**Kick-off memo: four-post vehicle lift**

Truck and bus workshops need to get under a vehicle without digging a pit. We will build a drive-on four-post lift for them, 150 a year.

**Vehicles**
- Two axles, up to 12 t, with up to two thirds of that on one axle.
- Wheelbase up to 4.5 m; bodies up to 2.5 m wide.
- Tyres stand between 1.3 m (inside) and 2.4 m (outside).
- Ground clearance between the wheels is 200 mm or more.

**Use**
- Decks no higher than 300 mm when down; approach no steeper than 22 degrees.
- Decks at 1.65 m or more while people work underneath.
- Full rise within 2.5 minutes, ten lifts a day.
- On the raised lift, either axle, up to 6 t, must be lifted a further 300 mm so that its wheels hang free.
- Nobody may work under a load that only stored energy or a running supply holds up.
- EN 1493 applies.

**Site**
- Bay 4.5 m wide and 7.5 m long, with a flat concrete floor.
- Ducts along both sides leave 3.0 m of height beside the vehicle.
- Supplies: 400 V three-phase at 10 A, and compressed air at 6 bar.
- Water, road salt and oil drip on everything.

**Our shop**
We are a sheet-metal and welding shop with a small machine shop. The press brake bends up to 2.5 m, and the mill's table takes work up to 1.5 m long.

# The design

**Loads**

1. **Rating.** I rate the lift at 13,500 kg (132.4 kN), an eighth above the heaviest vehicle. Platforms and beams add about 27 kN (estimate). Shared evenly, a corner carries (132.4 + 27) / 4 = 40 kN. With two thirds on one axle it carries 132.4 × 2/3 / 2 + 27/4 = 51 kN, and that sizes every corner.

**Raising four corners together**

2. **One cylinder and four ropes.** With a cylinder in each column, a 1 % difference in flow would put the corners 16 mm apart in one rise. Four ropes from one plate on a single rod move alike by geometry. The two ropes of each beam hang in opposite corners of that plate, so a heavy axle doesn't bend the rod.

3. **The cylinder pulls, at 1:1, under one platform.** A 40 mm rod about 1.95 m long would buckle near 68 kN if it pushed; here it must pass 159 kN. Doubling the ropes would halve the stroke but double the force. That needs a bore near 170 mm and a barrel of some 190 mm, where only 175 mm is free between the beam's underside and the deck's joists. A 120 mm bore gives 10,053 mm² around the rod, so 159 kN takes 15.8 MPa at rest. Friction should raise this to about 18.7 MPa on the way up (estimate), so the relief valve is set at 21 MPa.

4. **Pump.** The 1,650 mm stroke takes 16.6 l. At 8.6 l/min that is 116 s, with a 3 kW motor.

5. **Pulleys and cross beams.** The 19 mm ropes turn on 310 mm pulleys in the platform and 204 mm pulleys at the beam ends. Rope centres then run at 15.5 and 9.9 rope diameters, below the 18 of EN 1493. An 18-diameter pulley would be about 358 mm across and stand above the 340 mm cheeks. These compact beam ends shorten rope life, so both pulley sizes must grow to 358 mm; larger cheeks and the ropes' room under the platform then have to be worked out. The beam is a 120 × 180 × 10 mm box. Its weakest section is at the rope window: with the lift on its pawls, 51 kN × 0.85 m / 241,000 mm³ = 180 MPa in bending. It is a channel closed by a laser-cut web, because the mill can't cut a window in a 2,840 mm tube.

**Holding the load without oil or rope**

6. **Ladder and pawl.** A 15 mm ladder with 50 mm windows at 82.5 mm pitch hangs in each column. Its rungs are 32.5 mm high and 54 mm long, and a 25 mm pawl bends them to 51 kN × (54/4 − 25/8) mm / 2,641 mm³ = 200 MPa. A pawl ratchets past the rungs and stands on a sill when the lift settles. It overlaps the sill by 11 mm, of which 9.5 mm bears: 51 kN / (9.5 × 25) = 215 MPa. Air cylinders swing the pawls out for lowering only.

7. **Slack-rope pawl.** A second pawl leans on each taut rope through a roller. If the rope goes slack, a spring throws the pawl into the ladder. The corner may still fall one pitch, and some 3 mm more while the pawl swings: about 86 mm (estimate). If it just misses the lowest sill, it falls to its stop at the floor: 93 + 3 = 96 mm (estimate). That is too near the 100 mm limit of EN 1493 to rest on an estimate, so all the ladder's windows must move down 10 mm, for 83 + 3 = 86 mm (estimate) and a top lock at 1,845 mm. A pitch of 165 mm would break the limit. The catch has to be tested under load.

**Carrying and stopping wheels**

8. **Platforms.** Each has two 80 × 160 × 8 mm box girders under a 5 mm tread deck. A 44 kN wheel at mid-span stresses the girders alone to 44 × 5.61 / 4 / 268,000 mm³ = 230 MPa, before the deck helps. Decks are 5,484 mm long. Two lengths would be 2,742 mm, too long for the brake, so there are three of 1,828 mm.

9. **Ramps that become chocks.** A 720 mm ramp reaches the floor at 19.1 degrees. As the lift rises it swings 48 degrees until its ribs meet the beam, and its short upper leaf stands up behind the wheel. Bent 12 mm stops close the front end.

**Freeing an axle**

10. **Rolling scissor jack.** An upright cylinder with 300 mm of stroke under a 100 mm beam would stand over 450 mm closed, with its piston, gland and foot. With the lift down, only about 440 mm lies between floor clearance and the vehicle. Scissor arms of 505 mm each side of their centre pin, working from 10 to 31 degrees, rise 1,010 × (sin 31° − sin 10°) = 345 mm. I rate the jack at 6,800 kg. Folded, the ram pushes 3.0 times the load: 66.7 kN × 3.0 / 3,848 mm² = 52 MPa, under a 60 MPa relief. The shop's air drives its pump. From about 90 mm of lift upward, two struts drop into five-notch racks, so oil doesn't hold the axle. Springs carry the empty jack on its wheels; loaded, it sinks onto solid shoes.

**Making**

- Columns, decks, ramps, covers: laser or punch, then press brake. Tread marks stay clear of the bends.
- Girders, rails, joists and jack tubes: sawn stock.
- Cheeks, ribs, ladders, arms: laser-cut S355; close holes are drilled and threads tapped afterwards.
- Pawls: C45, with hardened noses.
- Pulleys, pins and shafts: turned and zinc-plated; pins and shafts under the main loads are 42CrMo4.
- Cylinder: honed tube, chromed rod, cast-iron gland and piston.
- Sliders: acetal, with 2 mm clearance to the column.
- Weldments: welded in jigs, then painted or powder-coated. Large plates have their edges dressed by hand first.
- Bought: power pack, controls, ropes with swaged ends, seals, PTFE-plugged bronze bushes, track rollers, jack ram and pump, air cylinders, valves, switches and fasteners.

**Assembly**

1. Weld and coat the frames; build and test the cylinder.
2. Fit pulleys, pawls and air cylinders to the beam ends.
3. Put the cylinder and pulley stacks into the power-side platform.
4. At the rear beam, hang the ladders between their guide pins, stand the columns over the beam ends, then fit the sliders.
5. Set the platforms on the rear beam and bring the front beam in under their other end, as the pulleys reach into the beams' windows. Bolt the platforms down, fit the front ladders, columns and sliders in the same way, then plumb and anchor the columns.
6. Reeve the ropes and mount the power pack; connect oil, air and wiring.
7. Fit covers, stops, ramps and jack. Level the ropes and ladders, then test under load.

**Check against the brief**

The model below still lacks the changes asked for in these notes, and can't be released without them.

| Target | Verdict |
|---|---|
| 12 t, two thirds on one axle | Sized for 13.5 t; to be tested |
| Wheelbase 4.5 m | Met: 492 mm of deck beyond each axle |
| Body 2.5 m | Met: 2,836 mm between covers. The 358 mm pulleys will stand 2,698 mm apart and push the covers in to about 2,680 mm |
| Tyres 1.3 to 2.4 m | Missed by the jack. Decks span 1,220 to 2,460 mm, and the 580 mm ramps 1,260 to 2,420 mm; 540 mm ramps would reach only 2,380 mm. The jack is 1,390 mm across its sockets when pushed in, so it can't pass between closer tyres. A vehicle can stand 30 mm off centre on the decks, which leaves the jack 1,300 − 60 = 1,240 mm. So it must lose its extensions' 60 mm cuffs and have its sockets let 25 mm into the ends of the top tube, for 1,390 − 120 − 50 = 1,220 mm, and get narrower saddles, whose grip has to be worked out |
| Clearance 200 mm | Met with the jack parked at the front end: it stands 163 mm over the decks, saddles and risers lifted out |
| Decks 300 mm down | Met: 268 mm over the tread |
| Approach 22 degrees | Met: 19.1 |
| 1.65 m while working | Met: 1,855 mm on the top lock, or 1,845 mm once the ladder's windows move down, less up to 22 mm of sag (estimate) |
| 2.5 minutes | Met: 116 s |
| Either axle, 6 t, 300 mm | Height missed under some axles: the stroke is 345 mm, and the struts' top notch holds at 1,010 × (sin 30° − sin 10°) = 330 mm, but the saddles start 188 or 308 mm over the decks, so 120 mm can go before they touch. Four more pairs of saddles, in 24 mm steps, and a pair of 12 mm rings to go under them still have to be drawn. Under axles 188 to 320 mm over the decks they will leave 330 − 12 − 4 = 314 mm on the struts, as the jack sinks 4 mm onto its shoes; its flex has to be measured in the load test. A higher axle also loses its gap above 320 mm, so the taller saddles must fit the risers too, which reaches 308 + 96 + 12 = 416 mm; their stems' bending has to be worked out, and the buyer asked for the highest axle. Reach met: 2,455 mm each way from mid-length. Load sized for 6.8 t; to be tested |
| Mechanical holding | Met for the lift by its pawls, from 270 mm of rise upward. Missed for the jack below about 90 mm of lift, where its struts first catch. There a second, shorter pair of struts with closer notches must hold the axle; their room beside the arms has to be worked out |
| EN 1493 | Missed: pulley diameters. A corner's fall of up to 96 mm (estimate) isn't shown to keep within the 100 allowed until the ladder's windows move down; then to be tested |
| Ten lifts a day | Rope life to be tested; ropes need regular inspection and renewal |
| Bay 4.5 × 7.5 m | Met: 4.05 × 6.66 m with power pack and ramps |
| Height 3.0 m | Met: 2,590 mm |
| Flat concrete floor | No pit needed. Each foot brings 51 kN plus its column's weight; anchors and slab thickness have to be worked out from the buyer's floor data |
| 400 V, 10 A; air 6 bar | Current met at about 6.5 A running; the breaker must be a type that passes the starting current. The jack pump's maker must confirm 52 MPa from 6 bar |
| Water, salt, oil | Missed by pawls, jack rollers, circlips and the lift cylinder's gland, which are only blackened, and by the jack's bare track rollers: all will rust. The gland needs paint outside, the track rollers must be stainless, the others need a zinc-flake coat, and the ropes galvanised wires. Other coatings to be tested |
| 150 a year, brake, mill | Brake met: longest bend 2,500 mm. Mill met: longest piece with close holes 1,105 mm. Hours per lift have to be worked out for 150 a year |

**Weak spots**

- The lift can't be declared to EN 1493 as it stands. Larger pulleys are the first change to make.
- The rope's breaking load must be confirmed against 51 kN plus friction, times the safety factor of EN 1493 for ropes.
- Worn bushes could bring the rising pressure to 19.8 MPa (estimate), close to relief, so inspections must measure it and bushes be renewed in time. At full load, rope stretch may let the relief valve end the stroke before the top switch does; the switch must sit lower by the stretch measured under load.
- The pawl pins come out only with the column drawn off the beam end.
- The jack's top beam and extensions may set slightly at their contact corners on first loading, so the load test is done with the extensions out. If the set grows on further loading, the walls there must be thicker.
- The power pack's bracket may resonate near 52 Hz (estimate), close to the motor's speed or twice it. It needs gussets, whose size has to be worked out.

design.py (build123d, millimetres) builds the pieces and their assembly, and ends with product, the parts list, where each made piece names the folder of its shop programs. Its other words: bodies: what moves as one, the first standing still; joins: how the copies of a body hold; joints: a tree, each at 0 in the pose drawn; stops: copies that meet at the end of a range; loops: pins that close a linkage; couples: gears, screws, belts and cables; followers: pushed along until they touch; springs: their two ends; cables: drawn only; order: each copy with the way it comes from, and how far; show: about six seconds of the product at work; stands: false if it is held, hung or bolted down; mounted: what a wall, door or bench holds; carries: the load of its use; yearly: how many are made in a year; spec: the ratings, loads, sizes and flows of such a product; tolerances: datums, sizes and fits that matter, by piece. Part 1 of 4:

FILE: design.py
"""Four-post vehicle lift for 13,500 kg, with a rolling scissor jack between its platforms."""
from math import acos, asin, atan2, cos, degrees, hypot, radians

from build123d import *


# Columns. At a corner, x runs across the column away from the platforms and u runs into its open face.
POST_X, FACE_Y = 2805, 1680
COLUMN_W, COLUMN_D, COLUMN_H, COLUMN_LIP = 204, 140, 2500, 36
SHEET_T, BEND_R = 5, 8
BASE_W, BASE_D, BASE_T, ANCHOR_SLOT, ANCHOR_IN = 300, 294, 15, 22, 32
TOP_W, TOP_D, TOP_T = 234, 160, 25
TOP_Z = BASE_T + COLUMN_H
STUD_D, STUD_PITCH, STUD_L, STUD_THREAD, STUD_UP, ROPE_STUD, NUT_H = 33, 3.5, 230, 115, 75, 170, 28.7
LADDER_W, LADDER_T, LADDER_U, LADDER_FOOT, LADDER_HEAD = 96, 15, 87.5, 190, 2440
WINDOW_W, WINDOW_H, WINDOW_PITCH, WINDOWS, FIRST_SILL = 54, 50, 82.5, 21, 360
FOOT_TIE_T = 20

# Cross beams. Heights named _W are measured from their underside.
BEAM_Z, LOW_Z, STROKE = 660, 60, 1650
BEAM_B, BEAM_H, BEAM_T, BEAM_L = 120, 180, 10, 2840
BEAM_WINDOW = (260, 144, 12)  # length, height, corner radius
CHEEK_T, CHEEK_H, CHEEK_TIP, CHEEK_R = 10, 340, 125, 120
CHEEK_BACK, INSIDE = BEAM_L / 2 - FACE_Y, BEAM_B / 2 - CHEEK_T
SPLICE_L = 150
BRIDGE_U, BRIDGE_L, BRIDGE_T, COVER_T, COVER_END, COVER_SCREW_X = -85, 30, 15, 2, -25, 35
SLIDER_L, SLIDER_H, SLIDER_T, SLIDER_GAP, SLIDER_TONGUE, SLIDER_SEAT = 85, 42, 35, 2, 12, 20
SLIDER_W, SLIDER_SCREWS, SLIDER_LIP = 65, (-58, -28), COLUMN_W / 2 - COLUMN_LIP - BEAM_B / 2 - SLIDER_GAP

# Ropes and pulleys
ROPE_D, GROOVE_R, GROOVE_DEPTH, GROOVE_FLARE = 19, 10, 17.5, 20
BEAM_PULLEY_D, DECK_PULLEY_D, PULLEY_T = 204, 310, 32
SHAFT_D, BUSH_D, FLANGE_D, FLANGE_T = 75, 85, 115, 2.5
KEEPER_L, KEEPER_B, KEEPER_T, KEEPER_PITCH, KEEPER_IN, SHAFT_OUT = 70, 40, 10, 40, 8, 16
KEEPER_AT = SHAFT_D / 2 - KEEPER_IN + KEEPER_B / 2
WASHER_T = 2  # under a keeper's screws, so that their tips end inside the cheek, clear of the bush's turning flange
BEAM_ROPE_R, DECK_ROPE_R = (d / 2 - GROOVE_DEPTH + ROPE_D / 2 for d in (BEAM_PULLEY_D, DECK_PULLEY_D))
STACK_W, STACK_PITCH = 20, PULLEY_T + FLANGE_T
LEVELS = [STACK_W + FLANGE_T + PULLEY_T / 2 + i * STACK_PITCH for i in range(4)]
PULLEY_U, PULLEY_W = -75, LEVELS[0] + BEAM_ROPE_R
ROPE_X, ROPE_U = FLANGE_T + PULLEY_T / 2 - INSIDE, PULLEY_U + BEAM_ROPE_R
STACK_X = POST_X + ROPE_X - DECK_ROPE_R
# For each corner's rope: its side of the yoke, its level in the front stack and in the rear one. The two ropes of a beam
# hang in opposite corners of the yoke, so that a heavy axle doesn't bend the rod.
REEVING = [(1, 0, None), (-1, 2, None), (-1, 1, 0), (1, 3, 1)]
GUARD_Y, GUARD_W = 164, 19  # bolts beside the platform's pulleys and a pin under each beam pulley keep slack ropes in their grooves

# Locks
PAWL_T, PAWL_HUB, PAWL_PIN, PAWL_U, LOCK_W, SLACK_W = 25, 27, 30, 50, 140, 275
LOCK_DROP, SLACK_DROP, PAWL_BITE, PAWL_HEEL, HEEL_LEAD, PAWL_TAIL = 110, 68, 11, 16, 5, 18
SLACK_SWING, SLACK_OVER, SLACK_STOP = 18, 1, (-16, 285)  # a pin stops the slack pawl just past its seat
PAWL_FACE, PAWL_RELIEF, GUIDE_PIN = LADDER_U - LADDER_T / 2 - PAWL_U, 3, 16
GUIDES = [(LADDER_U + side * (LADDER_T / 2 + 1 + GUIDE_PIN / 2), w) for side, w in ((1, 30), (1, 200), (-1, 178))] + [(PULLEY_U, GUARD_W), SLACK_STOP]
ROLLER_PIN, ROLLER_D, ROLLER_L, ROLLER_W = 12, 30, 29, 330
ROLLER_U = ROPE_U + ROPE_D / 2 + ROLLER_D / 2
ROLLER_GRIP = ROLLER_L + PAWL_T + 1
SPRING_D, SPRING_WIRE, SPRING_FREE, SPRING_X, ANCHOR_EYE, ROLLER_TAIL = 14, 1.8, 60, 23, 10, 12
AIR_X, AIR_U, AIR_STROKE, AIR_REACH, AIR_NOSE = 4, -9, 25, 44, 22
AIR_GAP = 3  # under a locked pawl's tail, so that the heel takes the load and the air cylinder none
AIR_W = LOCK_W + PAWL_TAIL - AIR_GAP - AIR_REACH
SENSOR_D, SENSOR_AT = 12, (35, 215)  # the slack switch sees the slack pawl only while the rope is taut
PLAY = 0.5  # pins keep the size of their bright bar, and their holes are this much larger
# DIN 471: groove diameter, ring thickness, groove width, ring width, and the pin's end beyond its grip
CIRCLIPS = {12: (11.5, 1, 1.1, 1.8, 4.5), 16: (15.2, 1, 1.1, 2.2, 4.5), 20: (19, 1.2, 1.3, 2.6, 4.5), 30: (28.6, 1.5, 1.6, 3.5, 4.5), 40: (37.5, 1.75, 1.85, 4.4, 6.5)}
WELD_PLAY, END_PLAY = 2, 1  # beside a weldment that is not machined, and of a pin that spans one

# Platforms
TRACK, DECK_B, DECK_H, DECK_W = 920, 620, 165, 205
DECK_L, SECTIONS = 5484, 3  # each deck is welded from three lengths that fit the press brake
SECTION_L, UNDER_W = DECK_L / SECTIONS, DECK_W - SHEET_T
TREAD_H, TREAD_PITCH, TREAD_COUNT, TREAD_ROWS = 3, SECTION_L / 20, 20, 6
DECK_TREAD, SKIRT_TREAD, SKIRT_ROWS = (64, 30), (56, 18), (48, 88, 128)
GIRDER_B, GIRDER_H, GIRDER_T, TUBE_R = 80, 160, 8, 12
BAY = DECK_B - 2 * SHEET_T - 2 * GIRDER_B
RAIL_B, RAIL_H, RAIL_W = 40, 30, 70
END_T, TONGUE_L, DECK_SCREW_Y, DECK_SINK, DECK_HEAD = 20, 240, 235, 38, 33.6
DECK_HOLES = [(BEAM_H / 2, BEAM_B / 2, i * TRACK + j * DECK_SCREW_Y) for i in (-1, 1) for j in (-1, 1)]  # in a cross beam
NUT_PLATE, NUT_PLATE_T = 50, 20
RIB_T, RIB_H, RIB_ARCH, RIBS, SADDLE_W = 15, 148, (340, 116), 8, 68
HOSE_Y, HOSE_W, HOSE_HOLE = 197, 115, 40
JOIST_B, JOIST_H, JOIST_L, JOIST_YS = 30, 25, DECK_L - 2 * TONGUE_L, (-118, 0, 118)  # they carry the deck between the girders
RIB_XS = [(i - (RIBS - 1) / 2) * SECTION_L / 3 for i in range(RIBS)]
CRADLE_T, CRADLE_R, CRADLE_L, CRADLE_LEG = 15, 32, 200, 110
STOP_B, STOP_T, STOP_FOOT, STOP_H, STOP_LEAN, STOP_BEND, STOP_R, STOP_X, STOP_BOLT = 590, 12, 175, 150, 20, 26, 60, 2765, (2865, 200)

# Ramps
HINGE_X, HINGE_PIN, HINGE_DOWN, KNUCKLE_D, KNUCKLE_BORE, KNUCKLE_L = 2955, 20, 18, 35, 21, 155
HINGE_W = UNDER_W - HINGE_DOWN
RAMP_B, RAMP_L, RAMP_LEAF, RAMP_RIB_T, RAMP_SWING = 580, 720, 205, 8, 48
RAMP_TREAD, RAMP_PITCH, RAMP_ROWS = 18, (110, 77), 7
SKIRT_CORNER = (55, -145)
CHOCK_T, CHOCK_LAP, CHOCK_R = 10, 110, 24
RAMP_DROP, RAMP_UP = LOW_Z + HINGE_W, HINGE_DOWN + CHOCK_T
# With the lift down the ribs stand on the floor, and the rollers are just clear
RAMP_SLOPE = degrees(asin((RAMP_DROP - ROLLER_D / 2 - 1) / hypot(RAMP_L, CHOCK_T)) + atan2(CHOCK_T, RAMP_L))
BATTEN_B, BATTEN_H, BATTEN_XS = 15, 25, range(135, RAMP_L, 140)
RAMP_GAP, RAMP_ROLLER_L = KNUCKLE_L + 4, KNUCKLE_L + 2
KNUCKLE_Y = RAMP_B / 2 - RAMP_RIB_T - RAMP_GAP / 2
RAMP_GRIP, HINGE_GRIP = RAMP_GAP + 2 * RAMP_RIB_T + 1, RAMP_B + END_PLAY

# Lift cylinder, with lengths that run back from the face of the gland
HEAD_X, RAM_W, THRUST_T, GLAND_SCREW_W = -545, 90, 25, 45  # far enough from the pulleys for the ropes to run straight into their grooves
BORE, BARREL_D, BARREL_AT, CAP_T, VENT_D = 120, 140, 60, 20, 13.16
COLLAR_D, COLLAR_L, GLAND_THREAD, GLAND_PITCH, THREAD_L, LEAD_IN = 154, 75, 128, 2, 28, 7
BARREL_LEAD, BARREL_PLAY = (0.5, 1.8), 1.6  # the lead-in at the barrel's mouth, depth and length; play of its raw outside in the collar
GLAND_D, GLAND_FLANGE, GLAND_SPIGOT, GLAND_L, NOSE_D = 150, 20, 82, 125, 70
PORT_D, PORT_PITCH, PORT_Y, PORT_DEPTH, PASSAGE_D, BURST_VALVE_L = 16.66, 1.337, 46, 15, 10, 70  # G3/8
O_RING_GROOVE, ROD_SEAL_GROOVE, WIPER_GROOVE = (111.6, 68, 5.6), (50, 113, 8), (48, 4, 5)  # diameter, start, width
WIPER_MOUTH = 44  # for the lip of a 40 x 48 x 5 wiper
PISTON_D, PISTON_L, PISTON_SEAL_GROOVE, GUIDE_GROOVE, SPANNER_HOLES = 119.4, 70, (105, 20, 10), (115, 40, 15.2), (10, 80, 12)
PISTON_SCREW_AT = PISTON_SEAL_GROOVE[1] / 2
BARREL_L = GLAND_L + STROKE + PISTON_L - BARREL_AT
YOKE_B, YOKE_H, YOKE_T, YOKE_HOLES, YOKE_OUT, BUTTON_D = 210, 120, 50, (150, 60), 130, 35
ROD_D, ROD_L, TOMMY_D = 40, GLAND_L + STROKE + YOKE_OUT + YOKE_T - 2, 8  # between its shoulders
PISTON_THREAD, NUT_THREAD = (36, 3, 40), (39, 4, 62)  # diameter, pitch, length
ROD_OUT = LOW_Z + STROKE - BEAM_Z
YOKE_X = HEAD_X + YOKE_OUT + ROD_OUT
# Loaded ropes try to unlay and twist the yoke: its slider bears on two rails under the ribs' arches
YOKE_RAIL_B, YOKE_RAIL_T, YOKE_RAIL_L, YOKE_RAIL_Y, YOKE_SCREW_Y = 60, 12, 2070, 95, 38
YOKE_RAIL_W = UNDER_W - RIB_H + RIB_ARCH[1] - YOKE_RAIL_T
YOKE_SLIDER_T = YOKE_RAIL_W - SLIDER_GAP - RAM_W - YOKE_H / 2
YOKE_SCREW_SEAT = SLIDER_SEAT - YOKE_SLIDER_T

# Power column
BRACKET_B, BRACKET_D, BRACKET_H, BRACKET_Z, PACK_BOLTS, PACK_OUT = 178, 35, 210, 1380, (120, 150), 120
MOTOR_D, MOTOR_Z, MOTOR_H, BLOCK_H, TANK = 186, 1230, 300, 70, (165, 260, 480)
BOX, BOX_Z, BOX_SCREWS, BOX_GLANDS = (150, 78, 260), 1890, (112, 200), 28
VALVE_Z, VALVE_SCREW_X, HOOD_B, HOOD_D, HOOD_H, HOOD_T, HOOD_R, HOOD_FOOT = 2275, 15, 100, 45, 85, 1.5, 2, 24
SWITCH_D, SWITCH_U, SWITCH_IN = 18, 23, 35  # between the paths of the sliders and the pawl pins
SWITCH_ZS = (300, LOW_Z + STROKE - 10 + CHEEK_H)  # a cheek trips them: to halt above the toes on the way down, and at the top
CLIP_D, CLIP_R, CLIP_ARM, CLIP_T, CLIPS, EARTH = 25, 14.8, 20, 1.8, [(105, 1000), (55, 1000), (95, 2450)], (75, 1650)  # on the far side

# Rolling jack, rated 6,800 kg
JACK_X, JACK_L, JACK_B = -140, 1105, 414
AXLE_Z = BEAM_Z + 25  # with the lift down, the base stays off the floor when a vehicle makes the platforms sag
CHANNEL_H, CHANNEL_B, CHANNEL_T = 120, 56, 10
HANGER_B, HANGER_H, HANGER_T = 580, 185, 15
WHEEL_D, WHEEL_L, WHEEL_PIN, WHEEL_X, WHEEL_Y = 47, 25, 20, 250, 586  # track roller NATR 20
WHEEL_Z = BEAM_Z + RAIL_W + WHEEL_D / 2
# Springs carry the empty jack on its wheels; under an axle its shoes sink on the rails. Hooks reach under them.
POT_D, POT_CAP, PLUNGER_D, PLUNGER_L, WHEEL_TRAVEL = 52, 8, 40, 50, 5
COIL_D, COIL_WIRE, COIL_L, COIL_FREE = 38, 6, 70, 92
POT_L, POT_Y = PLUNGER_L + COIL_L + POT_CAP, (JACK_L - POT_D) / 2
WHEEL_TAIL = WHEEL_Y - POT_Y - 5
SHOE_B, SHOE_H, SHOE_L, SHOE_GAP, HOOK_L, HOOK_GAP, HOOK_X = 30, 25, 400, 4, 540, 2.5, 240
SHOE_Z, HOOK_Z = BEAM_Z + RAIL_W + SHOE_GAP + SHOE_H / 2, BEAM_Z + RAIL_W - RAIL_H - HOOK_GAP - SHOE_H / 2
JACK_T, JACK_PIN, ARM_L, ARM_ANGLE, ARM_RANGE, ARM_EDGE, ARM_WAIST, PIVOT_Y = 20, 40, 505, 30, (10, 31), 48, 128, -510
STRINGER_X, INNER_X, LUG_X = 60, 91, 76
OUTER_X, STRUT_X = (INNER_X + i * (JACK_T + WELD_PLAY) for i in (1, 2))
TIE_D, INNER_TIE, OUTER_TIE, FOOT_PIN = 42.4, (270, -10), (400, 70), 30
SLING_EYE, HUMP_H = (-30, 135), 200
RAM_EYE, EYE_PIN, RAM_FOOT, RAM_EYE_D = (-85, 69), 45, 190, 74  # the eye lies low enough for the top tube to fold down over it
JACK_BORE, JACK_ROD, STRINGER_RISE, WEB_AT, WEB_H = 70, 45, 40, 520, 75
FOOT_ROLLER_D, FOOT_ROLLER_L, TOP_ROLLER_L, TOP_RISE = 69.5, 45, 70, 35
ROLLER_PLATE_B, ROLLER_PLATE_T = 150, 8
TOP_ROLLER_D = 2 * (TOP_RISE - ROLLER_PLATE_T)
STRUT_L, STRUT_B, STRUT_NOSE, STRUT_OUT, STRUT_CAP_D, STRUT_CAP_T, STRUT_SCREW = 230, 70, 12, 95, 52, 12, 50
LEVER_OUT, LEVER_L, LEVER_BORE = 260, 140, 20
RACK_T, NOTCH_Z, NOTCH_PITCH, NOTCHES, NOTCH_RAMP = 25, 35, 46, 5, 23
RACK_X = JACK_B / 2 - CHANNEL_B - RACK_T / 2
TUBE_B, TUBE_H, TUBE_T, TUBE_L, PAD, PAD_R, PAD_T, PAD_Y = 200, 100, 8, 1150, 176, 15, 10, 470
SLIDE_B, SLIDE_H, SLIDE_L, SLIDE_OUT, CUFF_L, CUFF_T, SLIDE_SCREW_Y = 180, 80, 625, 205, 60, 12, 555
MOUTH_STRAP = 20  # square bar
GRIP, GRIP_H, GRIP_PITCH, GRIPS = 20, 3, 27, 6
SOCKET_D, SOCKET_H, SOCKET_DOWN, SOCKET_NOTCH, SADDLE_D, SADDLE_T = 60, 90, 7, 48.5, 180, 15
STEM_D, STEM_IN, RISER_D, RISER_H = 35, 60, 45, 120
STEM_L = STEM_IN + SADDLE_T - 4
HANDLE_D, HANDLE_Y, HANDLE_L, HANDLE_DROP, HANDLE_R, HANDLE_OUT = 12, 490, 355, 90, 20, 275
PUMP, PUMP_Y, PUMP_SCREWS = (90, 260, 100), 180, 180

UP = (Align.CENTER, Align.CENTER, Align.MIN)
DOWN = (Align.CENTER, Align.CENTER, Align.MAX)


def turned(point, angle):
    return Vector(point).rotate(Axis.Z, angle)


def scissor(angle):
    """Centre pin and ram pin of the jack, from its fixed foot, and the ram's length."""
    centre = turned((ARM_L, 0), angle)
    eye = centre + turned(RAM_EYE, -angle)
    return centre, eye, (eye - Vector(RAM_FOOT, 0)).length


SPRING_EYE = Vector(BRIDGE_U + BRIDGE_L / 2 + ANCHOR_EYE, CHEEK_H - BRIDGE_T / 2)
SPRING_WAY = (Vector(ROLLER_U, ROLLER_W) - SPRING_EYE).normalized()
HOOKS = [SPRING_EYE, Vector(ROLLER_U, ROLLER_W) - SPRING_WAY * (ROLLER_PIN + SPRING_WIRE) / 2]
SPRING_L = round((HOOKS[1] - HOOKS[0]).length, 1)
CENTRE, EYE, RAM_L = scissor(ARM_ANGLE)
RAM_SHORT, RAM_LONG = (scissor(angle)[2] for angle in ARM_RANGE)
STRUT_LEAN = degrees(acos((CENTRE.Y - NOTCH_Z) / STRUT_L))
NOTCH = CENTRE + turned((0, -STRUT_L), STRUT_LEAN)
STRUT_SWING = (-0.97, STRUT_OUT - ARM_ANGLE - STRUT_LEAN)  # with the jack right up: from the top notch's ramp to the stop screw
TUBE_Z = AXLE_Z + 2 * CENTRE.Y + TOP_RISE + TUBE_H / 2
SOCKET_Y, SOCKET_Z = TUBE_L / 2 + SLIDE_OUT + CUFF_L + SOCKET_D / 2, TUBE_Z - SOCKET_DOWN
STRUT_STOP = turned((STRUT_B / 2 + 9, -STRUT_SCREW), STRUT_OUT)
TRACK_ENDS = [2 * scissor(angle)[0].X for angle in ARM_RANGE]
TRACK_L, TRACK_AT = round(TRACK_ENDS[0] - TRACK_ENDS[1]) + 10, sum(TRACK_ENDS) / 2
RAMP_TIP = turned((RAMP_L, CHOCK_T), -RAMP_SLOPE)
BATTENS = [Rot(Z=-RAMP_SLOPE) * Pos(x, RAMP_UP - BATTEN_H / 2) for x in BATTEN_XS]


def u_line(width, depth, t):
    """Middle line of a U whose back lies on the x axis."""
    x = (width - t) / 2
    return [(-x, depth), (-x, t / 2), (x, t / 2), (x, depth)]


def ramp_line(length, up):
    """Middle line of a plate that runs up the ramp and kinks over the hinge into the leaf."""
    kink = turned((0, up / cos(radians(RAMP_SLOPE / 2))), -RAMP_SLOPE / 2)
    return [tuple(turned((length, up), -RAMP_SLOPE))[:2], (kink.X, up), (-RAMP_LEAF, up)]


# Middle lines of the bent pieces
LIP_X, WALL_X, BACK_U = COLUMN_W / 2 - COLUMN_LIP, (COLUMN_W - SHEET_T) / 2, COLUMN_D - SHEET_T / 2
COLUMN_LINE = [(LIP_X, SHEET_T / 2), (WALL_X, SHEET_T / 2), (WALL_X, BACK_U), (-WALL_X, BACK_U), (-WALL_X, SHEET_T / 2), (-LIP_X, SHEET_T / 2)]
DECK_LINE = u_line(DECK_B, DECK_H, SHEET_T)
CRADLE_LINE = u_line(BAY, CRADLE_LEG, CRADLE_T)
BRACKET_LINE = u_line(BRACKET_B, BRACKET_D, SHEET_T)
HOOD_X, HOOD_Y = (HOOD_B - HOOD_T) / 2, HOOD_D - HOOD_T / 2
HOOD_LINE = [(-HOOD_X - HOOD_FOOT, HOOD_Y), (-HOOD_X, HOOD_Y), (-HOOD_X, HOOD_T / 2), (HOOD_X, HOOD_T / 2), (HOOD_X, HOOD_Y), (HOOD_X + HOOD_FOOT, HOOD_Y)]
HOOD_SCREW_X = HOOD_X + HOOD_FOOT - 8
COVER_LINE = [(CHEEK_BACK - COVER_T / 2, BEAM_H + 2), (CHEEK_BACK - COVER_T / 2, CHEEK_H + COVER_T / 2), (COVER_END, CHEEK_H + COVER_T / 2)]
STOP_LINE = [(0, STOP_T / 2), (STOP_FOOT, STOP_T / 2), tuple(Vector(STOP_FOOT, STOP_T / 2) + turned((0, STOP_H), -STOP_LEAN))[:2]]
RAMP_LINE, CHOCK_LINE = ramp_line(RAMP_L + 15, RAMP_UP + SHEET_T / 2), ramp_line(CHOCK_LAP, HINGE_DOWN + CHOCK_T / 2)

# Tread: along the length and across the deck; along the length and down a skirt; down the ramp and across it
DECK_MARKS = [((i - (TREAD_COUNT - 1) / 2) * TREAD_PITCH, (j - (TREAD_ROWS - 1) / 2) * TREAD_PITCH) for i in range(TREAD_COUNT) for j in range(TREAD_ROWS)]
SKIRT_MARKS = {side: [((i - (TREAD_COUNT - 1 - j % 2) / 2) * TREAD_PITCH, down) for j, down in enumerate(SKIRT_ROWS[:rows]) for i in range(TREAD_COUNT - j % 2)]
               for side, rows in ((-1, 2), (1, 3))}
RAMP_MARKS = [(45 + (i + j % 2 / 2) * RAMP_PITCH[0], (j - (RAMP_ROWS - 1) / 2) * RAMP_PITCH[1]) for j in range(RAMP_ROWS) for i in range(7 - j % 2)]
LEAF_MARKS = [(50 + (i + j % 2 / 2) * RAMP_PITCH[0], (j - (RAMP_ROWS - 1) / 2) * RAMP_PITCH[1]) for j in range(RAMP_ROWS) for i in range(2 - j % 2)]


# ---------------------------------------------------------------- families of pieces

def holes(d, *places):
    with BuildSketch(mode=Mode.PRIVATE) as sketch:
        with Locations(*places):
            Circle(d / 2)
    return sketch.sketch

def strip(line, t, radius, length):
    with BuildPart() as part:
        with BuildSketch():
            with BuildLine():
                FilletPolyline(*line, radius=radius + t / 2)
            trace(line_width=t)
        extrude(amount=length / 2, both=True, dir=(0, 0, 1))
    return part.part


def box_section(b, h, t, r, length):
    with BuildPart() as part:
        with BuildSketch():
            RectangleRounded(b, h, r)
            RectangleRounded(b - 2 * t, h - 2 * t, r - t, mode=Mode.SUBTRACT)
        extrude(amount=length / 2, both=True)
    return part.part


def channel(back, flange, t, length):
    with BuildPart() as part:
        with BuildSketch():
            Rectangle(back, flange, align=(Align.CENTER, Align.MIN))
            with Locations((0, t)):
                Rectangle(back - 2 * t, flange, align=(Align.CENTER, Align.MIN), mode=Mode.SUBTRACT)
        extrude(amount=length / 2, both=True)
    return part.part


def tube(d, bore, length, edge=0):
    with BuildPart() as part:
        Cylinder(d / 2, length, align=UP)
        if edge:
            chamfer(part.edges().filter_by(GeomType.CIRCLE), edge)
        Hole(bore / 2)
    return part.part


def ring(outer, inner, start, width):
    return Pos(Z=start) * tube(outer, inner, width)


def pin(d, grip, tail=0):
    """A pin with a circlip groove at each end of its grip; a tail lengthens its upper end."""
    groove, _, slot, _, over = CIRCLIPS[d]
    with BuildPart() as part:
        with Locations((0, 0, tail / 2)):
            Cylinder(d / 2, grip + 2 * over + tail)
        chamfer(part.edges().filter_by(GeomType.CIRCLE), 0.5)
        for start in (grip / 2 + 0.2, -grip / 2 - 0.2 - slot):
            add(ring(d, groove, start, slot), mode=Mode.SUBTRACT)
    return part.part


def pulley(d):
    """The groove's flanks open outward from its round bottom."""
    flank = [turned((x, GROOVE_R), GROOVE_FLARE) for x in (0, GROOVE_DEPTH)]
    with BuildPart() as part:
        add(Pos(Z=-PULLEY_T / 2) * tube(d, BUSH_D, PULLEY_T, 1))
        with BuildSketch(Plane.XZ):
            with Locations((d / 2 - GROOVE_DEPTH + GROOVE_R, 0)):
                Circle(GROOVE_R)
                Polygon(*[(p.X, -p.Y) for p in flank], *reversed(flank), align=None)
        revolve(axis=Axis.Z, mode=Mode.SUBTRACT)
    return part.part


def shaft(length):
    """A fixed pulley shaft; the keeper plate lies in the slot across its end."""
    with BuildPart() as part:
        with Locations((0, 0, -SHAFT_OUT)):
            Cylinder(SHAFT_D / 2 - 0.1, length + SHAFT_OUT, align=UP)
        chamfer(part.edges().filter_by(GeomType.CIRCLE), 1.5)
        with Locations((0, KEEPER_AT - 0.2, -KEEPER_T / 2)):
            Box(SHAFT_D, KEEPER_B, KEEPER_T + 0.4, mode=Mode.SUBTRACT)
    return part.part


# ---------------------------------------------------------------- columns

def make_column():
    return strip(COLUMN_LINE, SHEET_T, BEND_R, COLUMN_H)


# Holes of the power column, from its middle: in the back (diameter, x, z), and in the far side (diameter, u, z)
MIDDLE_Z = BASE_T + COLUMN_H / 2
BACK_HOLES = ([(6.6, i * BOX_SCREWS[0] / 2, BOX_Z + j * BOX_SCREWS[1] / 2 - MIDDLE_Z) for i in (-1, 1) for j in (-1, 1)]
              + [(d, i * x, VALVE_Z - MIDDLE_Z) for d, x in ((5.5, VALVE_SCREW_X), (5, HOOD_SCREW_X)) for i in (-1, 1)])
SIDE_HOLES = [(SWITCH_D, SWITCH_U, z - MIDDLE_Z) for z in SWITCH_ZS] + [(5, u, z - MIDDLE_Z) for u, z in [(u - CLIP_ARM, z) for u, z in CLIPS] + [EARTH]]


def make_power_column():
    with BuildPart() as part:
        add(make_column())
        for d, x, z in BACK_HOLES:
            with Locations(Location((x, BACK_U, z), (90, 0, 0))):
                Cylinder(d / 2, SHEET_T, mode=Mode.SUBTRACT)
        for d, u, z in SIDE_HOLES:
            with Locations(Location((WALL_X, u, z), (0, 90, 0))):
                Cylinder(d / 2, SHEET_T, mode=Mode.SUBTRACT)
    return part.part


def make_base_plate():
    with BuildPart() as part:
        with BuildSketch():
            Rectangle(BASE_W, BASE_D)
            for x, y in ((1, 1), (-1, 1), (-1, -1), (1, -1)):  # open slots for the floor anchors
                with Locations((x * BASE_W / 2, y * BASE_D / 2)):
                    SlotCenterPoint((0, 0), (-x * ANCHOR_IN, -y * ANCHOR_IN), ANCHOR_SLOT, mode=Mode.SUBTRACT)
        extrude(amount=BASE_T / 2, both=True)
    return part.part


def make_top_plate():
    with BuildPart() as part:
        with BuildSketch():
            with Locations((0, COLUMN_D / 2)):
                RectangleRounded(TOP_W, TOP_D, 3)
            add(holes(STUD_D + 2, (0, LADDER_U), (ROPE_X, ROPE_U)), mode=Mode.SUBTRACT)
        extrude(amount=TOP_T / 2, both=True)
    return part.part


def make_foot_tie():
    # Closes the column's mouth at the floor; the cheeks come down on it
    with BuildPart() as part:
        Box(2 * LIP_X, LOW_Z - BASE_T, FOOT_TIE_T)
    return part.part


def make_ladder():
    with BuildPart() as part:
        with BuildSketch():
            with Locations((0, (LADDER_FOOT + LADDER_HEAD) / 2)):
                RectangleRounded(LADDER_W, LADDER_HEAD - LADDER_FOOT, 5)
            with Locations([(0, FIRST_SILL + WINDOW_H / 2 + i * WINDOW_PITCH) for i in range(WINDOWS)]):
                RectangleRounded(WINDOW_W, WINDOW_H, 5, mode=Mode.SUBTRACT)
            with Locations((0, TOP_Z + STUD_UP - STUD_L / 2)):
                Rectangle(STUD_D, STUD_L, mode=Mode.SUBTRACT)
        extrude(amount=LADDER_T / 2, both=True)
    return part.part


def make_ladder_stud():
    with BuildPart() as part:
        Cylinder(STUD_D / 2, STUD_L, align=DOWN)
        chamfer(part.edges().sort_by(Axis.Z)[-1], 2)
    return part.part


def make_pack_bracket():
    with BuildPart() as part:
        add(strip(BRACKET_LINE, SHEET_T, BEND_R, BRACKET_H))
        with Locations(Plane.XZ), GridLocations(*PACK_BOLTS, 2, 2):
            Hole(4.5, SHEET_T)
    return part.part


def make_valve_hood():
    with BuildPart() as part:
        add(strip(HOOD_LINE, HOOD_T, HOOD_R, HOOD_H))
        with Locations(Plane.XZ), GridLocations(2 * HOOD_SCREW_X, 0, 2, 1):
            Hole(2.75)
    return part.part


# ---------------------------------------------------------------- cross beams and their ends

def make_cross_beam():
    # A channel that a web plate closes to a box: the mill has no room to cut the window in a tube
    with BuildPart() as part:
        add(channel(BEAM_H, BEAM_B - BEAM_T, BEAM_T, BEAM_L))
        with Locations([Location(place, (0, 90, 0)) for place in DECK_HOLES]):
            Hole(8.75, BEAM_T + 1)
    return part.part


def make_nut_plate():
    """Welded inside a cross beam, for a screw of a platform."""
    with BuildPart() as part:
        Box(NUT_PLATE, NUT_PLATE, NUT_PLATE_T)
        Hole(8)
    return part.part


def make_splice():
    # Laps a flange of the beam and runs on between the cheeks, which it spaces
    with BuildPart() as part:
        Box(2 * INSIDE, SPLICE_L, BEAM_T)
    return part.part


def make_beam_web():
    with BuildPart() as part:
        with BuildSketch():
            Rectangle(BEAM_L, BEAM_H)
            with Locations((-TRACK, 0)):  # the platform's pulleys reach in here
                RectangleRounded(*BEAM_WINDOW, mode=Mode.SUBTRACT)
        extrude(amount=BEAM_T / 2, both=True)
    return part.part


def make_cheek():
    with BuildPart() as part:
        with BuildSketch() as flat:
            Polygon((CHEEK_BACK, 0), (CHEEK_TIP, 0), (CHEEK_TIP, CHEEK_H), (CHEEK_BACK, CHEEK_H), align=None)
            fillet(flat.vertices().group_by(Axis.X)[0].sort_by(Axis.Y)[-1], CHEEK_R)
            fillet(flat.vertices().group_by(Axis.X)[-1], 10)
            add([holes(SHAFT_D + 0.2, (PULLEY_U, PULLEY_W)),
                 holes(PAWL_PIN + PLAY, (PAWL_U, LOCK_W), (PAWL_U, SLACK_W)),
                 holes(GUIDE_PIN + PLAY, *GUIDES),
                 holes(SENSOR_D, SENSOR_AT),
                 holes(10, *[(PULLEY_U + i * KEEPER_PITCH / 2, PULLEY_W + KEEPER_AT) for i in (-1, 1)]),
                 holes(6, *[(u, SLIDER_W) for u in SLIDER_SCREWS])], mode=Mode.SUBTRACT)
        extrude(amount=CHEEK_T / 2, both=True)
    return part.part


def make_bridge():
    """Ties the cheeks at the top, takes the cover's screws and an anchor of the spring."""
    with BuildPart() as part:
        Box(2 * INSIDE, BRIDGE_L, BRIDGE_T)
        with GridLocations(2 * COVER_SCREW_X, 0, 2, 1):
            Hole(3)
        with Locations(Plane((SPRING_X, BRIDGE_L / 2, 0), z_dir=(0, 1, 0))):
            Hole(2.5, 10)
            Hole(2.1, 13)
    return part.part


def make_air_bracket():
    with BuildPart() as part:
        with Locations((-18, 0)):
            Box(INSIDE - AIR_X + 18, 36, CHEEK_T, align=(Align.MIN, Align.CENTER, Align.CENTER))
        Hole(AIR_NOSE / 2 + 0.15)
    return part.part


def make_cover():
    with BuildPart() as part:
        add(strip(COVER_LINE, COVER_T, CHEEK_R, BEAM_B))
        with Locations([Location((BRIDGE_U, CHEEK_H, i * COVER_SCREW_X), (90, 0, 0)) for i in (-1, 1)]):
            Hole(3.3, 2 * COVER_T)
    return part.part


def make_slider():
    """Bears on the face of the column's lip, and with its tongue on the lip's edge."""
    front = SLIDER_TONGUE - SLIDER_GAP
    with BuildPart() as part:
        with Locations((front - SLIDER_L / 2, 0)):
            Box(SLIDER_L, SLIDER_H, SLIDER_T, align=UP)
        with Locations((front - SLIDER_TONGUE / 2, 0, SLIDER_LIP)):
            Box(SLIDER_TONGUE, SLIDER_H, SLIDER_T, align=UP, mode=Mode.SUBTRACT)
        with Locations([(u, 0, SLIDER_T) for u in SLIDER_SCREWS]):
            CounterBoreHole(4.1, 7, SLIDER_T - SLIDER_SEAT)
    return part.part


def make_beam_pulley():
    return pulley(BEAM_PULLEY_D)


def make_deck_pulley():
    return pulley(DECK_PULLEY_D)


def make_beam_shaft():
    return shaft(BEAM_B + 2)


def make_deck_shaft():
    return shaft(UNDER_W - 2 - STACK_W + CRADLE_T)


def make_keeper():
    with BuildPart() as part:
        with BuildSketch():
            RectangleRounded(KEEPER_L, KEEPER_B, 4)
            add(holes(11, (-KEEPER_PITCH / 2, 0), (KEEPER_PITCH / 2, 0)), mode=Mode.SUBTRACT)
        extrude(amount=KEEPER_T / 2, both=True)
    return part.part


def make_beam_sleeve():
    return tube(90, 76, 2 * INSIDE - STACK_PITCH - 1)


def make_front_sleeve():
    return tube(90, 76, BEAM_H - STACK_W - 4 * STACK_PITCH - 0.5)


def make_rear_sleeve():
    return tube(90, 76, BEAM_H - STACK_W - 2 * STACK_PITCH - 0.5)


def pawl_nose(drop):
    """The nose stands on a window's sill; the heel under it bears on the ladder's face, and its slope leads it past the sill."""
    heel = -drop - PAWL_HEEL
    return [(16, heel), (PAWL_FACE - HEEL_LEAD, heel), (PAWL_FACE, heel + 2 * HEEL_LEAD), (PAWL_FACE, -drop), (PAWL_FACE + PAWL_BITE, -drop), (PAWL_FACE + PAWL_BITE, 10 - drop),
            (PAWL_FACE - 1, 34 - drop)]  # this slope ratchets past the rungs


def make_lock_pawl():
    """The tail's weight swings the nose into the ladder; the air cylinder lifts the tail."""
    with BuildPart() as part:
        with BuildSketch():
            Polygon(*pawl_nose(LOCK_DROP), (PAWL_HUB, -30), (PAWL_HUB, 0), (0, PAWL_HUB), (-50, 45), (-90, 88), (-145, 88), (-145, 48), (-98, 48),
                    (-72, PAWL_TAIL), (-36, PAWL_TAIL), (-PAWL_HUB, 0), (-PAWL_HUB, -10), align=None)
            Circle(PAWL_HUB)
            add([holes(PAWL_PIN + PLAY, (0, 0)), holes(PAWL_RELIEF, (PAWL_FACE, -LOCK_DROP))], mode=Mode.SUBTRACT)
        extrude(amount=PAWL_T / 2, both=True)
    return part.part


def make_slack_pawl():
    """Its roller leans on the taut rope; without the rope, the spring throws the nose into the ladder and the tail on its stop pin."""
    roller = turned((ROLLER_U - PAWL_U, ROLLER_W - SLACK_W), SLACK_SWING)
    tail = turned(Vector(SLACK_STOP) - Vector(PAWL_U, SLACK_W), -SLACK_OVER) + Vector(-GUIDE_PIN / 2, GUIDE_PIN / 2)
    with BuildPart() as part:
        with BuildSketch():
            Polygon(*pawl_nose(SLACK_DROP), (PAWL_HUB, 8), roller + Vector(12, 9), roller + Vector(-4, 15),
                    tail + Vector(0, 16), tail, (-35, tail.Y), (-PAWL_HUB, -10), align=None)
            add([holes(PAWL_PIN + PLAY, (0, 0)), holes(ROLLER_PIN + 0.1, roller), holes(PAWL_RELIEF, (PAWL_FACE, -SLACK_DROP))], mode=Mode.SUBTRACT)
        extrude(amount=PAWL_T / 2, both=True)
    return part.part


def make_pawl_pin():
    return pin(PAWL_PIN, BEAM_B)


def make_pawl_sleeve():
    return tube(38, 31, INSIDE - PAWL_T / 2 - 0.5)


def make_guide_pin():
    return pin(GUIDE_PIN, BEAM_B)


def make_rope_roller():
    return tube(ROLLER_D, ROLLER_PIN + 0.2, ROLLER_L, 0.5)


HOOK_AT = SPRING_X + (ROLLER_GRIP - PAWL_T) / 2


def make_roller_pin():
    """The spring hooks into the hole in its tail."""
    with BuildPart() as part:
        add(pin(ROLLER_PIN, ROLLER_GRIP, ROLLER_TAIL))
        with Locations(Location((0, 0, HOOK_AT), (90, 0, 0))):
            Hole(1.5)
    return part.part


def make_slack_spring():
    return tube(SPRING_D, SPRING_D - 2 * SPRING_WIRE, SPRING_L)


# ---------------------------------------------------------------- platforms

def boss(length, width):
    with BuildPart(mode=Mode.PRIVATE) as part:
        with BuildSketch():
            SlotOverall(length + 2 * TREAD_H, width + 2 * TREAD_H) if length > width else Circle(width / 2 + TREAD_H)
        extrude(amount=TREAD_H, taper=45)
    return part.part


def embossed(sheet, marks):
    """Raises tread marks, given as a shape and its place on the outer face."""
    with BuildPart() as part:
        add(sheet)
        add([place * mark for mark, place in marks])
        add([place * Pos(Z=-SHEET_T) * mark for mark, place in marks], mode=Mode.SUBTRACT)
    return part.part


def make_deck():
    top, side = boss(*DECK_TREAD), boss(*SKIRT_TREAD)
    marks = [(top, Plane.XZ.location * Pos(x, z) * Rot(Z=45)) for z, x in DECK_MARKS]
    marks += [(side, Plane((s * DECK_B / 2, down, z), x_dir=(0, 0, 1), z_dir=(s, 0, 0)).location) for s in (-1, 1) for z, down in SKIRT_MARKS[s]]
    return embossed(strip(DECK_LINE, SHEET_T, BEND_R, SECTION_L), marks)


def make_girder():
    return box_section(GIRDER_B, GIRDER_H, GIRDER_T, TUBE_R, DECK_L)


def make_rail():
    with BuildPart() as part:
        Box(RAIL_B, RAIL_H, DECK_L)
    return part.part


def make_joist():
    with BuildPart() as part:
        Box(JOIST_B, JOIST_H, JOIST_L)
    return part.part


def passages():
    """Notches that the joists are welded into, and holes for the hoses."""
    with BuildSketch(mode=Mode.PRIVATE) as sketch:
        with Locations([(y, UNDER_W) for y in JOIST_YS]):
            Rectangle(JOIST_B + 0.2, 2 * JOIST_H)
        add(holes(HOSE_HOLE, (-HOSE_Y, HOSE_W), (HOSE_Y, HOSE_W)))
    return sketch.sketch


def make_rib():
    with BuildPart() as part:
        with BuildSketch():
            with Locations((0, UNDER_W - RIB_H / 2)):
                Rectangle(BAY, RIB_H)
            with Locations((0, UNDER_W - RIB_H)):  # the cylinder, the yoke and the ropes pass under the arch
                RectangleRounded(RIB_ARCH[0], 2 * RIB_ARCH[1], 15, mode=Mode.SUBTRACT)
            add([passages(), holes(10, (-HOSE_Y, SADDLE_W), (HOSE_Y, SADDLE_W))], mode=Mode.SUBTRACT)
        extrude(amount=RIB_T / 2, both=True)
    return part.part


def make_end_plate():
    """Lies on the cross beam; its tongue reaches between the girders and takes the top of a pulley shaft."""
    start, end = DECK_L / 2 - POST_X, HINGE_X - KNUCKLE_D / 2 - POST_X
    with BuildPart() as part:
        with BuildSketch():
            with Locations(((start + end) / 2, 0)):
                Rectangle(end - start, DECK_B)
            with Locations((start - TONGUE_L / 2, 0)):
                Rectangle(TONGUE_L, BAY)
            add([holes(SHAFT_D + 0.2, (STACK_X - POST_X, 0)),
                 holes(16, *[(STOP_BOLT[0] - POST_X, i * STOP_BOLT[1]) for i in (-1, 1)])], mode=Mode.SUBTRACT)
        extrude(amount=END_T / 2, both=True)
        with Locations((0, -DECK_SCREW_Y, END_T / 2), (0, DECK_SCREW_Y, END_T / 2)):
            CounterSinkHole(8.75, DECK_SINK / 2, counter_sink_angle=90)
    return part.part


def make_knuckle():
    return tube(KNUCKLE_D, KNUCKLE_BORE, KNUCKLE_L)


def make_cradle():
    """Holds the foot of a pulley shaft. The keeper's holes lie toward the cross beam, away from the ropes' pull."""
    with BuildPart() as part:
        add(strip(CRADLE_LINE, CRADLE_T, CRADLE_R, CRADLE_L))
        with Locations(Plane.XZ):
            Hole((SHAFT_D + 0.2) / 2)
            with Locations((0, KEEPER_AT)), GridLocations(KEEPER_PITCH, 0, 2, 1):
                Hole(5)
            with GridLocations(2 * GUARD_Y, 0, 2, 1):
                Hole(6)
    return part.part

def returning(x):
    """Where the two ropes of the rear beam cross a bulkhead at x."""
    run = (STACK_X - x) / (2 * STACK_X)
    return [(-side * DECK_ROPE_R, LEVELS[front] + run * (LEVELS[rear] - LEVELS[front])) for side, front, rear in REEVING[2:]]

def make_thrust_plate():
    """Takes the cylinder's pull into girders, joists, deck and a cradle. Rod and hose-burst valve pass through its slot."""
    low = STACK_W - CRADLE_T
    with BuildPart() as part:
        with BuildSketch():
            with Locations((0, (low + UNDER_W) / 2)):
                Rectangle(BAY, UNDER_W - low)
            with Locations((PORT_Y / 2, RAM_W)):
                SlotCenterToCenter(PORT_Y, ROD_D + 6, mode=Mode.SUBTRACT)
            add([holes(44, *returning(HEAD_X)), passages(), holes(13.5, *[(0, RAM_W + i * GLAND_SCREW_W) for i in (-1, 1)])], mode=Mode.SUBTRACT)
        extrude(amount=THRUST_T / 2, both=True)
    return part.part


def make_barrel_strap():
    with BuildPart() as part:
        with BuildSketch():
            with Locations((0, (SADDLE_W + 20) / 2)):
                RectangleRounded(BAY - 10, SADDLE_W + 20, 8)
            with Locations([(i * DECK_ROPE_R, SADDLE_W + 20) for i in (-1, 1)]):
                RectangleRounded(56, 120, 10, mode=Mode.SUBTRACT)
            add([holes(BARREL_D, (0, RAM_W)), holes(11, (-HOSE_Y, SADDLE_W), (HOSE_Y, SADDLE_W))], mode=Mode.SUBTRACT)
        extrude(amount=RIB_T / 2, both=True)
    return part.part


def make_tyre_stop():
    with BuildPart() as part:
        add(strip(STOP_LINE, STOP_T, STOP_BEND, STOP_B))
        fillet(part.edges().filter_by(lambda e: abs(e.length - STOP_T) < 0.01 and e.center().Y > STOP_H / 2), STOP_R)
        with Locations(Plane.XZ), Locations([(STOP_BOLT[0] - STOP_X, i * STOP_BOLT[1]) for i in (-1, 1)]):
            Hole(9, STOP_T)
    return part.part


# ---------------------------------------------------------------- ramps, about their hinge

def make_ramp():
    mark, top = boss(RAMP_TREAD, RAMP_TREAD), Plane.XZ.offset(-RAMP_UP - SHEET_T).reverse().location
    marks = [(mark, Rot(Z=-RAMP_SLOPE) * top * Pos(x, z)) for x, z in RAMP_MARKS] + [(mark, top * Pos(-x, z)) for x, z in LEAF_MARKS]
    return embossed(strip(RAMP_LINE, SHEET_T, CHOCK_R + CHOCK_T, RAMP_B), marks)


def make_ramp_chock():
    # Backs the leaf, and leads the push of a wheel that rolls against it into the ribs
    return strip(CHOCK_LINE, CHOCK_T, CHOCK_R, RAMP_B)


def ramp_rib(heel, *notches):
    eye, nose = KNUCKLE_D / 2 - 0.5, ROLLER_D / 2 - 2
    back = [(RAMP_L, CHOCK_T - nose), (RAMP_L, RAMP_UP), (CHOCK_LAP + PLAY, RAMP_UP), (CHOCK_LAP + PLAY, HINGE_DOWN), (0, HINGE_DOWN)]
    with BuildPart() as part:
        with BuildSketch():
            Polygon((0, 0), turned((-eye, 0), 60), heel, (RAMP_TIP.X - 55, -RAMP_DROP), (RAMP_TIP.X - 15, -RAMP_DROP),
                    *[turned(p, -RAMP_SLOPE) for p in back], align=None)
            add([holes(2 * eye, (0, 0)), holes(2 * nose, RAMP_TIP)])
            add([holes(HINGE_PIN + PLAY, (0, 0)), holes(ROLLER_PIN + PLAY, RAMP_TIP)], mode=Mode.SUBTRACT)
            for notch in notches:
                with Locations(notch):
                    Rectangle(BATTEN_B + 0.2, BATTEN_H + 0.2, mode=Mode.SUBTRACT)
        extrude(amount=RAMP_RIB_T / 2, both=True)
    return part.part


def make_ramp_skirt():
    return ramp_rib(SKIRT_CORNER)


def make_ramp_rib():
    # Its heel meets the cross beam when the ramp hangs free, with the leaf steep enough to chock a wheel
    return ramp_rib(turned((POST_X + BEAM_B / 2 - HINGE_X, -130), RAMP_SWING), *BATTENS)


def make_ramp_batten():
    with BuildPart() as part:
        Box(BATTEN_B, BATTEN_H, RAMP_B - 2 * RAMP_RIB_T)
    return part.part


def make_hinge_pin():
    return pin(HINGE_PIN, HINGE_GRIP)


def make_ramp_roller():
    return tube(ROLLER_D, ROLLER_PIN + PLAY, RAMP_ROLLER_L, 0.5)


def make_ramp_roller_pin():
    return pin(ROLLER_PIN, RAMP_GRIP)


# ---------------------------------------------------------------- lift cylinder

def make_barrel():
    """Honed tube; its mouth leads the seals in."""
    with BuildPart() as part:
        add(tube(BARREL_D, BORE, BARREL_L))
        Cone(BORE / 2 + BARREL_LEAD[0], BORE / 2, BARREL_LEAD[1], align=UP, mode=Mode.SUBTRACT)
    return part.part


def make_barrel_cap():
    """The blind end breathes to the tank through its G1/4 port."""
    with BuildPart() as part:
        Cylinder(BARREL_D / 2, CAP_T, align=UP)
        chamfer(part.edges().filter_by(GeomType.CIRCLE), 2)
        Hole(VENT_D / 2)
    return part.part


def make_collar():
    """The barrel stands in its socket and is welded outside, on a mandrel that lines up both bores. The gland screws into its M128 x 2 thread."""
    with BuildPart() as part:
        add(tube(COLLAR_D, BORE, COLLAR_L, 1))
        Cylinder(GLAND_THREAD / 2, THREAD_L + 2, align=UP, mode=Mode.SUBTRACT)
        with Locations((0, 0, THREAD_L + 2)):  # lead-in for the seals
            Cone(BORE / 2 + 2, BORE / 2, LEAD_IN, align=UP, mode=Mode.SUBTRACT)
        with Locations((0, 0, BARREL_AT - GLAND_FLANGE)):
            Cylinder((BARREL_D + BARREL_PLAY) / 2, COLLAR_L, align=UP, mode=Mode.SUBTRACT)
    return part.part


def make_gland():
    """The oil comes in through its face, so no seal passes a port, and its two screws set the port's place."""
    with BuildPart() as part:
        for d, length in ((GLAND_D, GLAND_FLANGE), (GLAND_THREAD, GLAND_FLANGE + THREAD_L), (BORE - 0.1, GLAND_SPIGOT), (NOSE_D, GLAND_L)):
            Cylinder(d / 2, length, align=UP)
        rims = part.edges().filter_by(GeomType.CIRCLE)
        chamfer([group.sort_by(SortBy.RADIUS)[-1] for group in rims.group_by(Axis.Z)[2:]], 1.5)
        Hole(ROD_D / 2 + 0.05)
        Hole(WIPER_MOUTH / 2, WIPER_GROOVE[1])
        add([ring(GLAND_THREAD, GLAND_THREAD - 3, GLAND_FLANGE, 4), ring(BORE, *O_RING_GROOVE)], mode=Mode.SUBTRACT)
        add([ring(d, ROD_D, start, width) for d, start, width in (ROD_SEAL_GROOVE, WIPER_GROOVE)], mode=Mode.SUBTRACT)
        with GridLocations(2 * GLAND_SCREW_W, 0, 2, 1):
            Hole(6, 24)
            Hole(5.1, 30)
        with Locations((0, -PORT_Y)):
            Hole(PORT_D / 2, PORT_DEPTH)
            Hole(7.75, PORT_DEPTH + 5)
            Hole(PASSAGE_D / 2)
    return part.part


def make_piston():
    """A set screw locks it on the rod, on the oil's side of the seal."""
    with BuildPart() as part:
        Cylinder(PISTON_D / 2, PISTON_L, align=UP)
        chamfer(part.edges().filter_by(GeomType.CIRCLE), 1)
        add([ring(BORE, *PISTON_SEAL_GROOVE), ring(BORE, *GUIDE_GROOVE)], mode=Mode.SUBTRACT)
        d, pitch, length = PISTON_THREAD
        Hole(d / 2, length + 5)
        Hole((d - pitch) / 2, length + 12)
        with Locations(Location((0, 0, PISTON_SCREW_AT), (90, 0, 0))):
            Cylinder(5, PISTON_D, align=UP, mode=Mode.SUBTRACT)
        with Locations((0, 0, PISTON_L)), GridLocations(SPANNER_HOLES[1], 0, 2, 1):
            Hole(SPANNER_HOLES[0] / 2, SPANNER_HOLES[2])
    return part.part


TOMMY_AT = ROD_L + NUT_THREAD[2] - 11


def make_rod():
    """Solid, ground and hard-chromed. A tommy bar in its tip holds it while piston and nut are screwed on."""
    with BuildPart() as part:
        Cylinder(ROD_D / 2, ROD_L, align=UP)
        Cylinder(PISTON_THREAD[0] / 2, PISTON_THREAD[2], align=DOWN)
        Cylinder(NUT_THREAD[0] / 2, ROD_L + NUT_THREAD[2], align=UP)
        ends = part.edges().sort_by(Axis.Z)
        chamfer([ends[0], ends[-1]], 2.5)
        with Locations(Location((0, 0, TOMMY_AT), (90, 0, 0))):
            Hole(TOMMY_D / 2)
    return part.part


def make_yoke():
    with BuildPart() as part:
        Box(YOKE_B, YOKE_H, YOKE_T)
        Hole((ROD_D + PLAY) / 2)
        with GridLocations(*YOKE_HOLES, 2, 2):
            Hole(BUTTON_D / 2 + 0.25)
        for turn in (90, -90):  # set screws keep the buttons of slack ropes in
            with Locations(Rot(Y=turn) * Pos(Z=YOKE_B / 2)), GridLocations(0, YOKE_HOLES[1], 1, 2):
                Hole(5, (YOKE_B - YOKE_HOLES[0]) / 2)
        with Locations(Location((0, -YOKE_H / 2, 0), (90, 0, 0))):  # and one keeps the yoke against its nut
            Hole(5, YOKE_H / 2)
        with Locations(Plane.ZX.offset(YOKE_H / 2)), GridLocations(0, 2 * YOKE_SCREW_Y, 1, 2):  # for the slider's shoulder screws
            Hole(4.1, YOKE_SCREW_SEAT)
            Hole(3, YOKE_SCREW_SEAT + 13)
            Hole(2.5, YOKE_SCREW_SEAT + 16)
    return part.part


def make_yoke_slider():
    with BuildPart() as part:
        Box(YOKE_B, YOKE_T, YOKE_SLIDER_T, align=UP)
        with GridLocations(2 * YOKE_SCREW_Y, 0, 2, 1):
            Hole(4.25)
    return part.part


def make_yoke_rail():
    with BuildPart() as part:
        Box(YOKE_RAIL_B, YOKE_RAIL_T, YOKE_RAIL_L)
    return part.part


# ---------------------------------------------------------------- rolling jack

def make_jack_channel():
    with BuildPart() as part:
        add(channel(CHANNEL_H, CHANNEL_B, CHANNEL_T, JACK_L))
        with Locations(Plane.XZ), Locations((0, PIVOT_Y), (0, PIVOT_Y + RAM_FOOT)):
            Hole((JACK_PIN + PLAY) / 2, CHANNEL_T)
    return part.part


def make_access_channel():
    # The foot axle goes in through its third hole
    with BuildPart() as part:
        add(make_jack_channel())
        with Locations(Plane.XZ), Locations((0, PIVOT_Y + 2 * CENTRE.X)):
            Hole(FOOT_PIN / 2 + 1, CHANNEL_T)
    return part.part


def make_hanger():
    with BuildPart() as part:
        with BuildSketch():
            with Locations((0, (HANGER_H - CHANNEL_H) / 2)):
                RectangleRounded(HANGER_B, HANGER_H, 10)
            with Locations([(i * WHEEL_X, WHEEL_Z + WHEEL_TRAVEL / 2 - AXLE_Z) for i in (-1, 1)]):  # the slots' ends stop the sprung axles
                SlotOverall(WHEEL_PIN + WHEEL_TRAVEL, WHEEL_PIN + PLAY, rotation=90, mode=Mode.SUBTRACT)
            add(holes(13.5, *[(i * HOOK_X, HOOK_Z - AXLE_Z) for i in (-1, 1)]), mode=Mode.SUBTRACT)
        extrude(amount=HANGER_T / 2, both=True)
    return part.part


def make_rail_shoe():
    with BuildPart() as part:
        Box(SHOE_B, SHOE_H, SHOE_L)
    return part.part


def make_rail_hook():
    with BuildPart() as part:
        Box(SHOE_B, SHOE_H, HOOK_L)
        with Locations([Location((0, 0, i * HOOK_X), (0, 90, 0)) for i in (-1, 1)]):
            Hole(6)
    return part.part
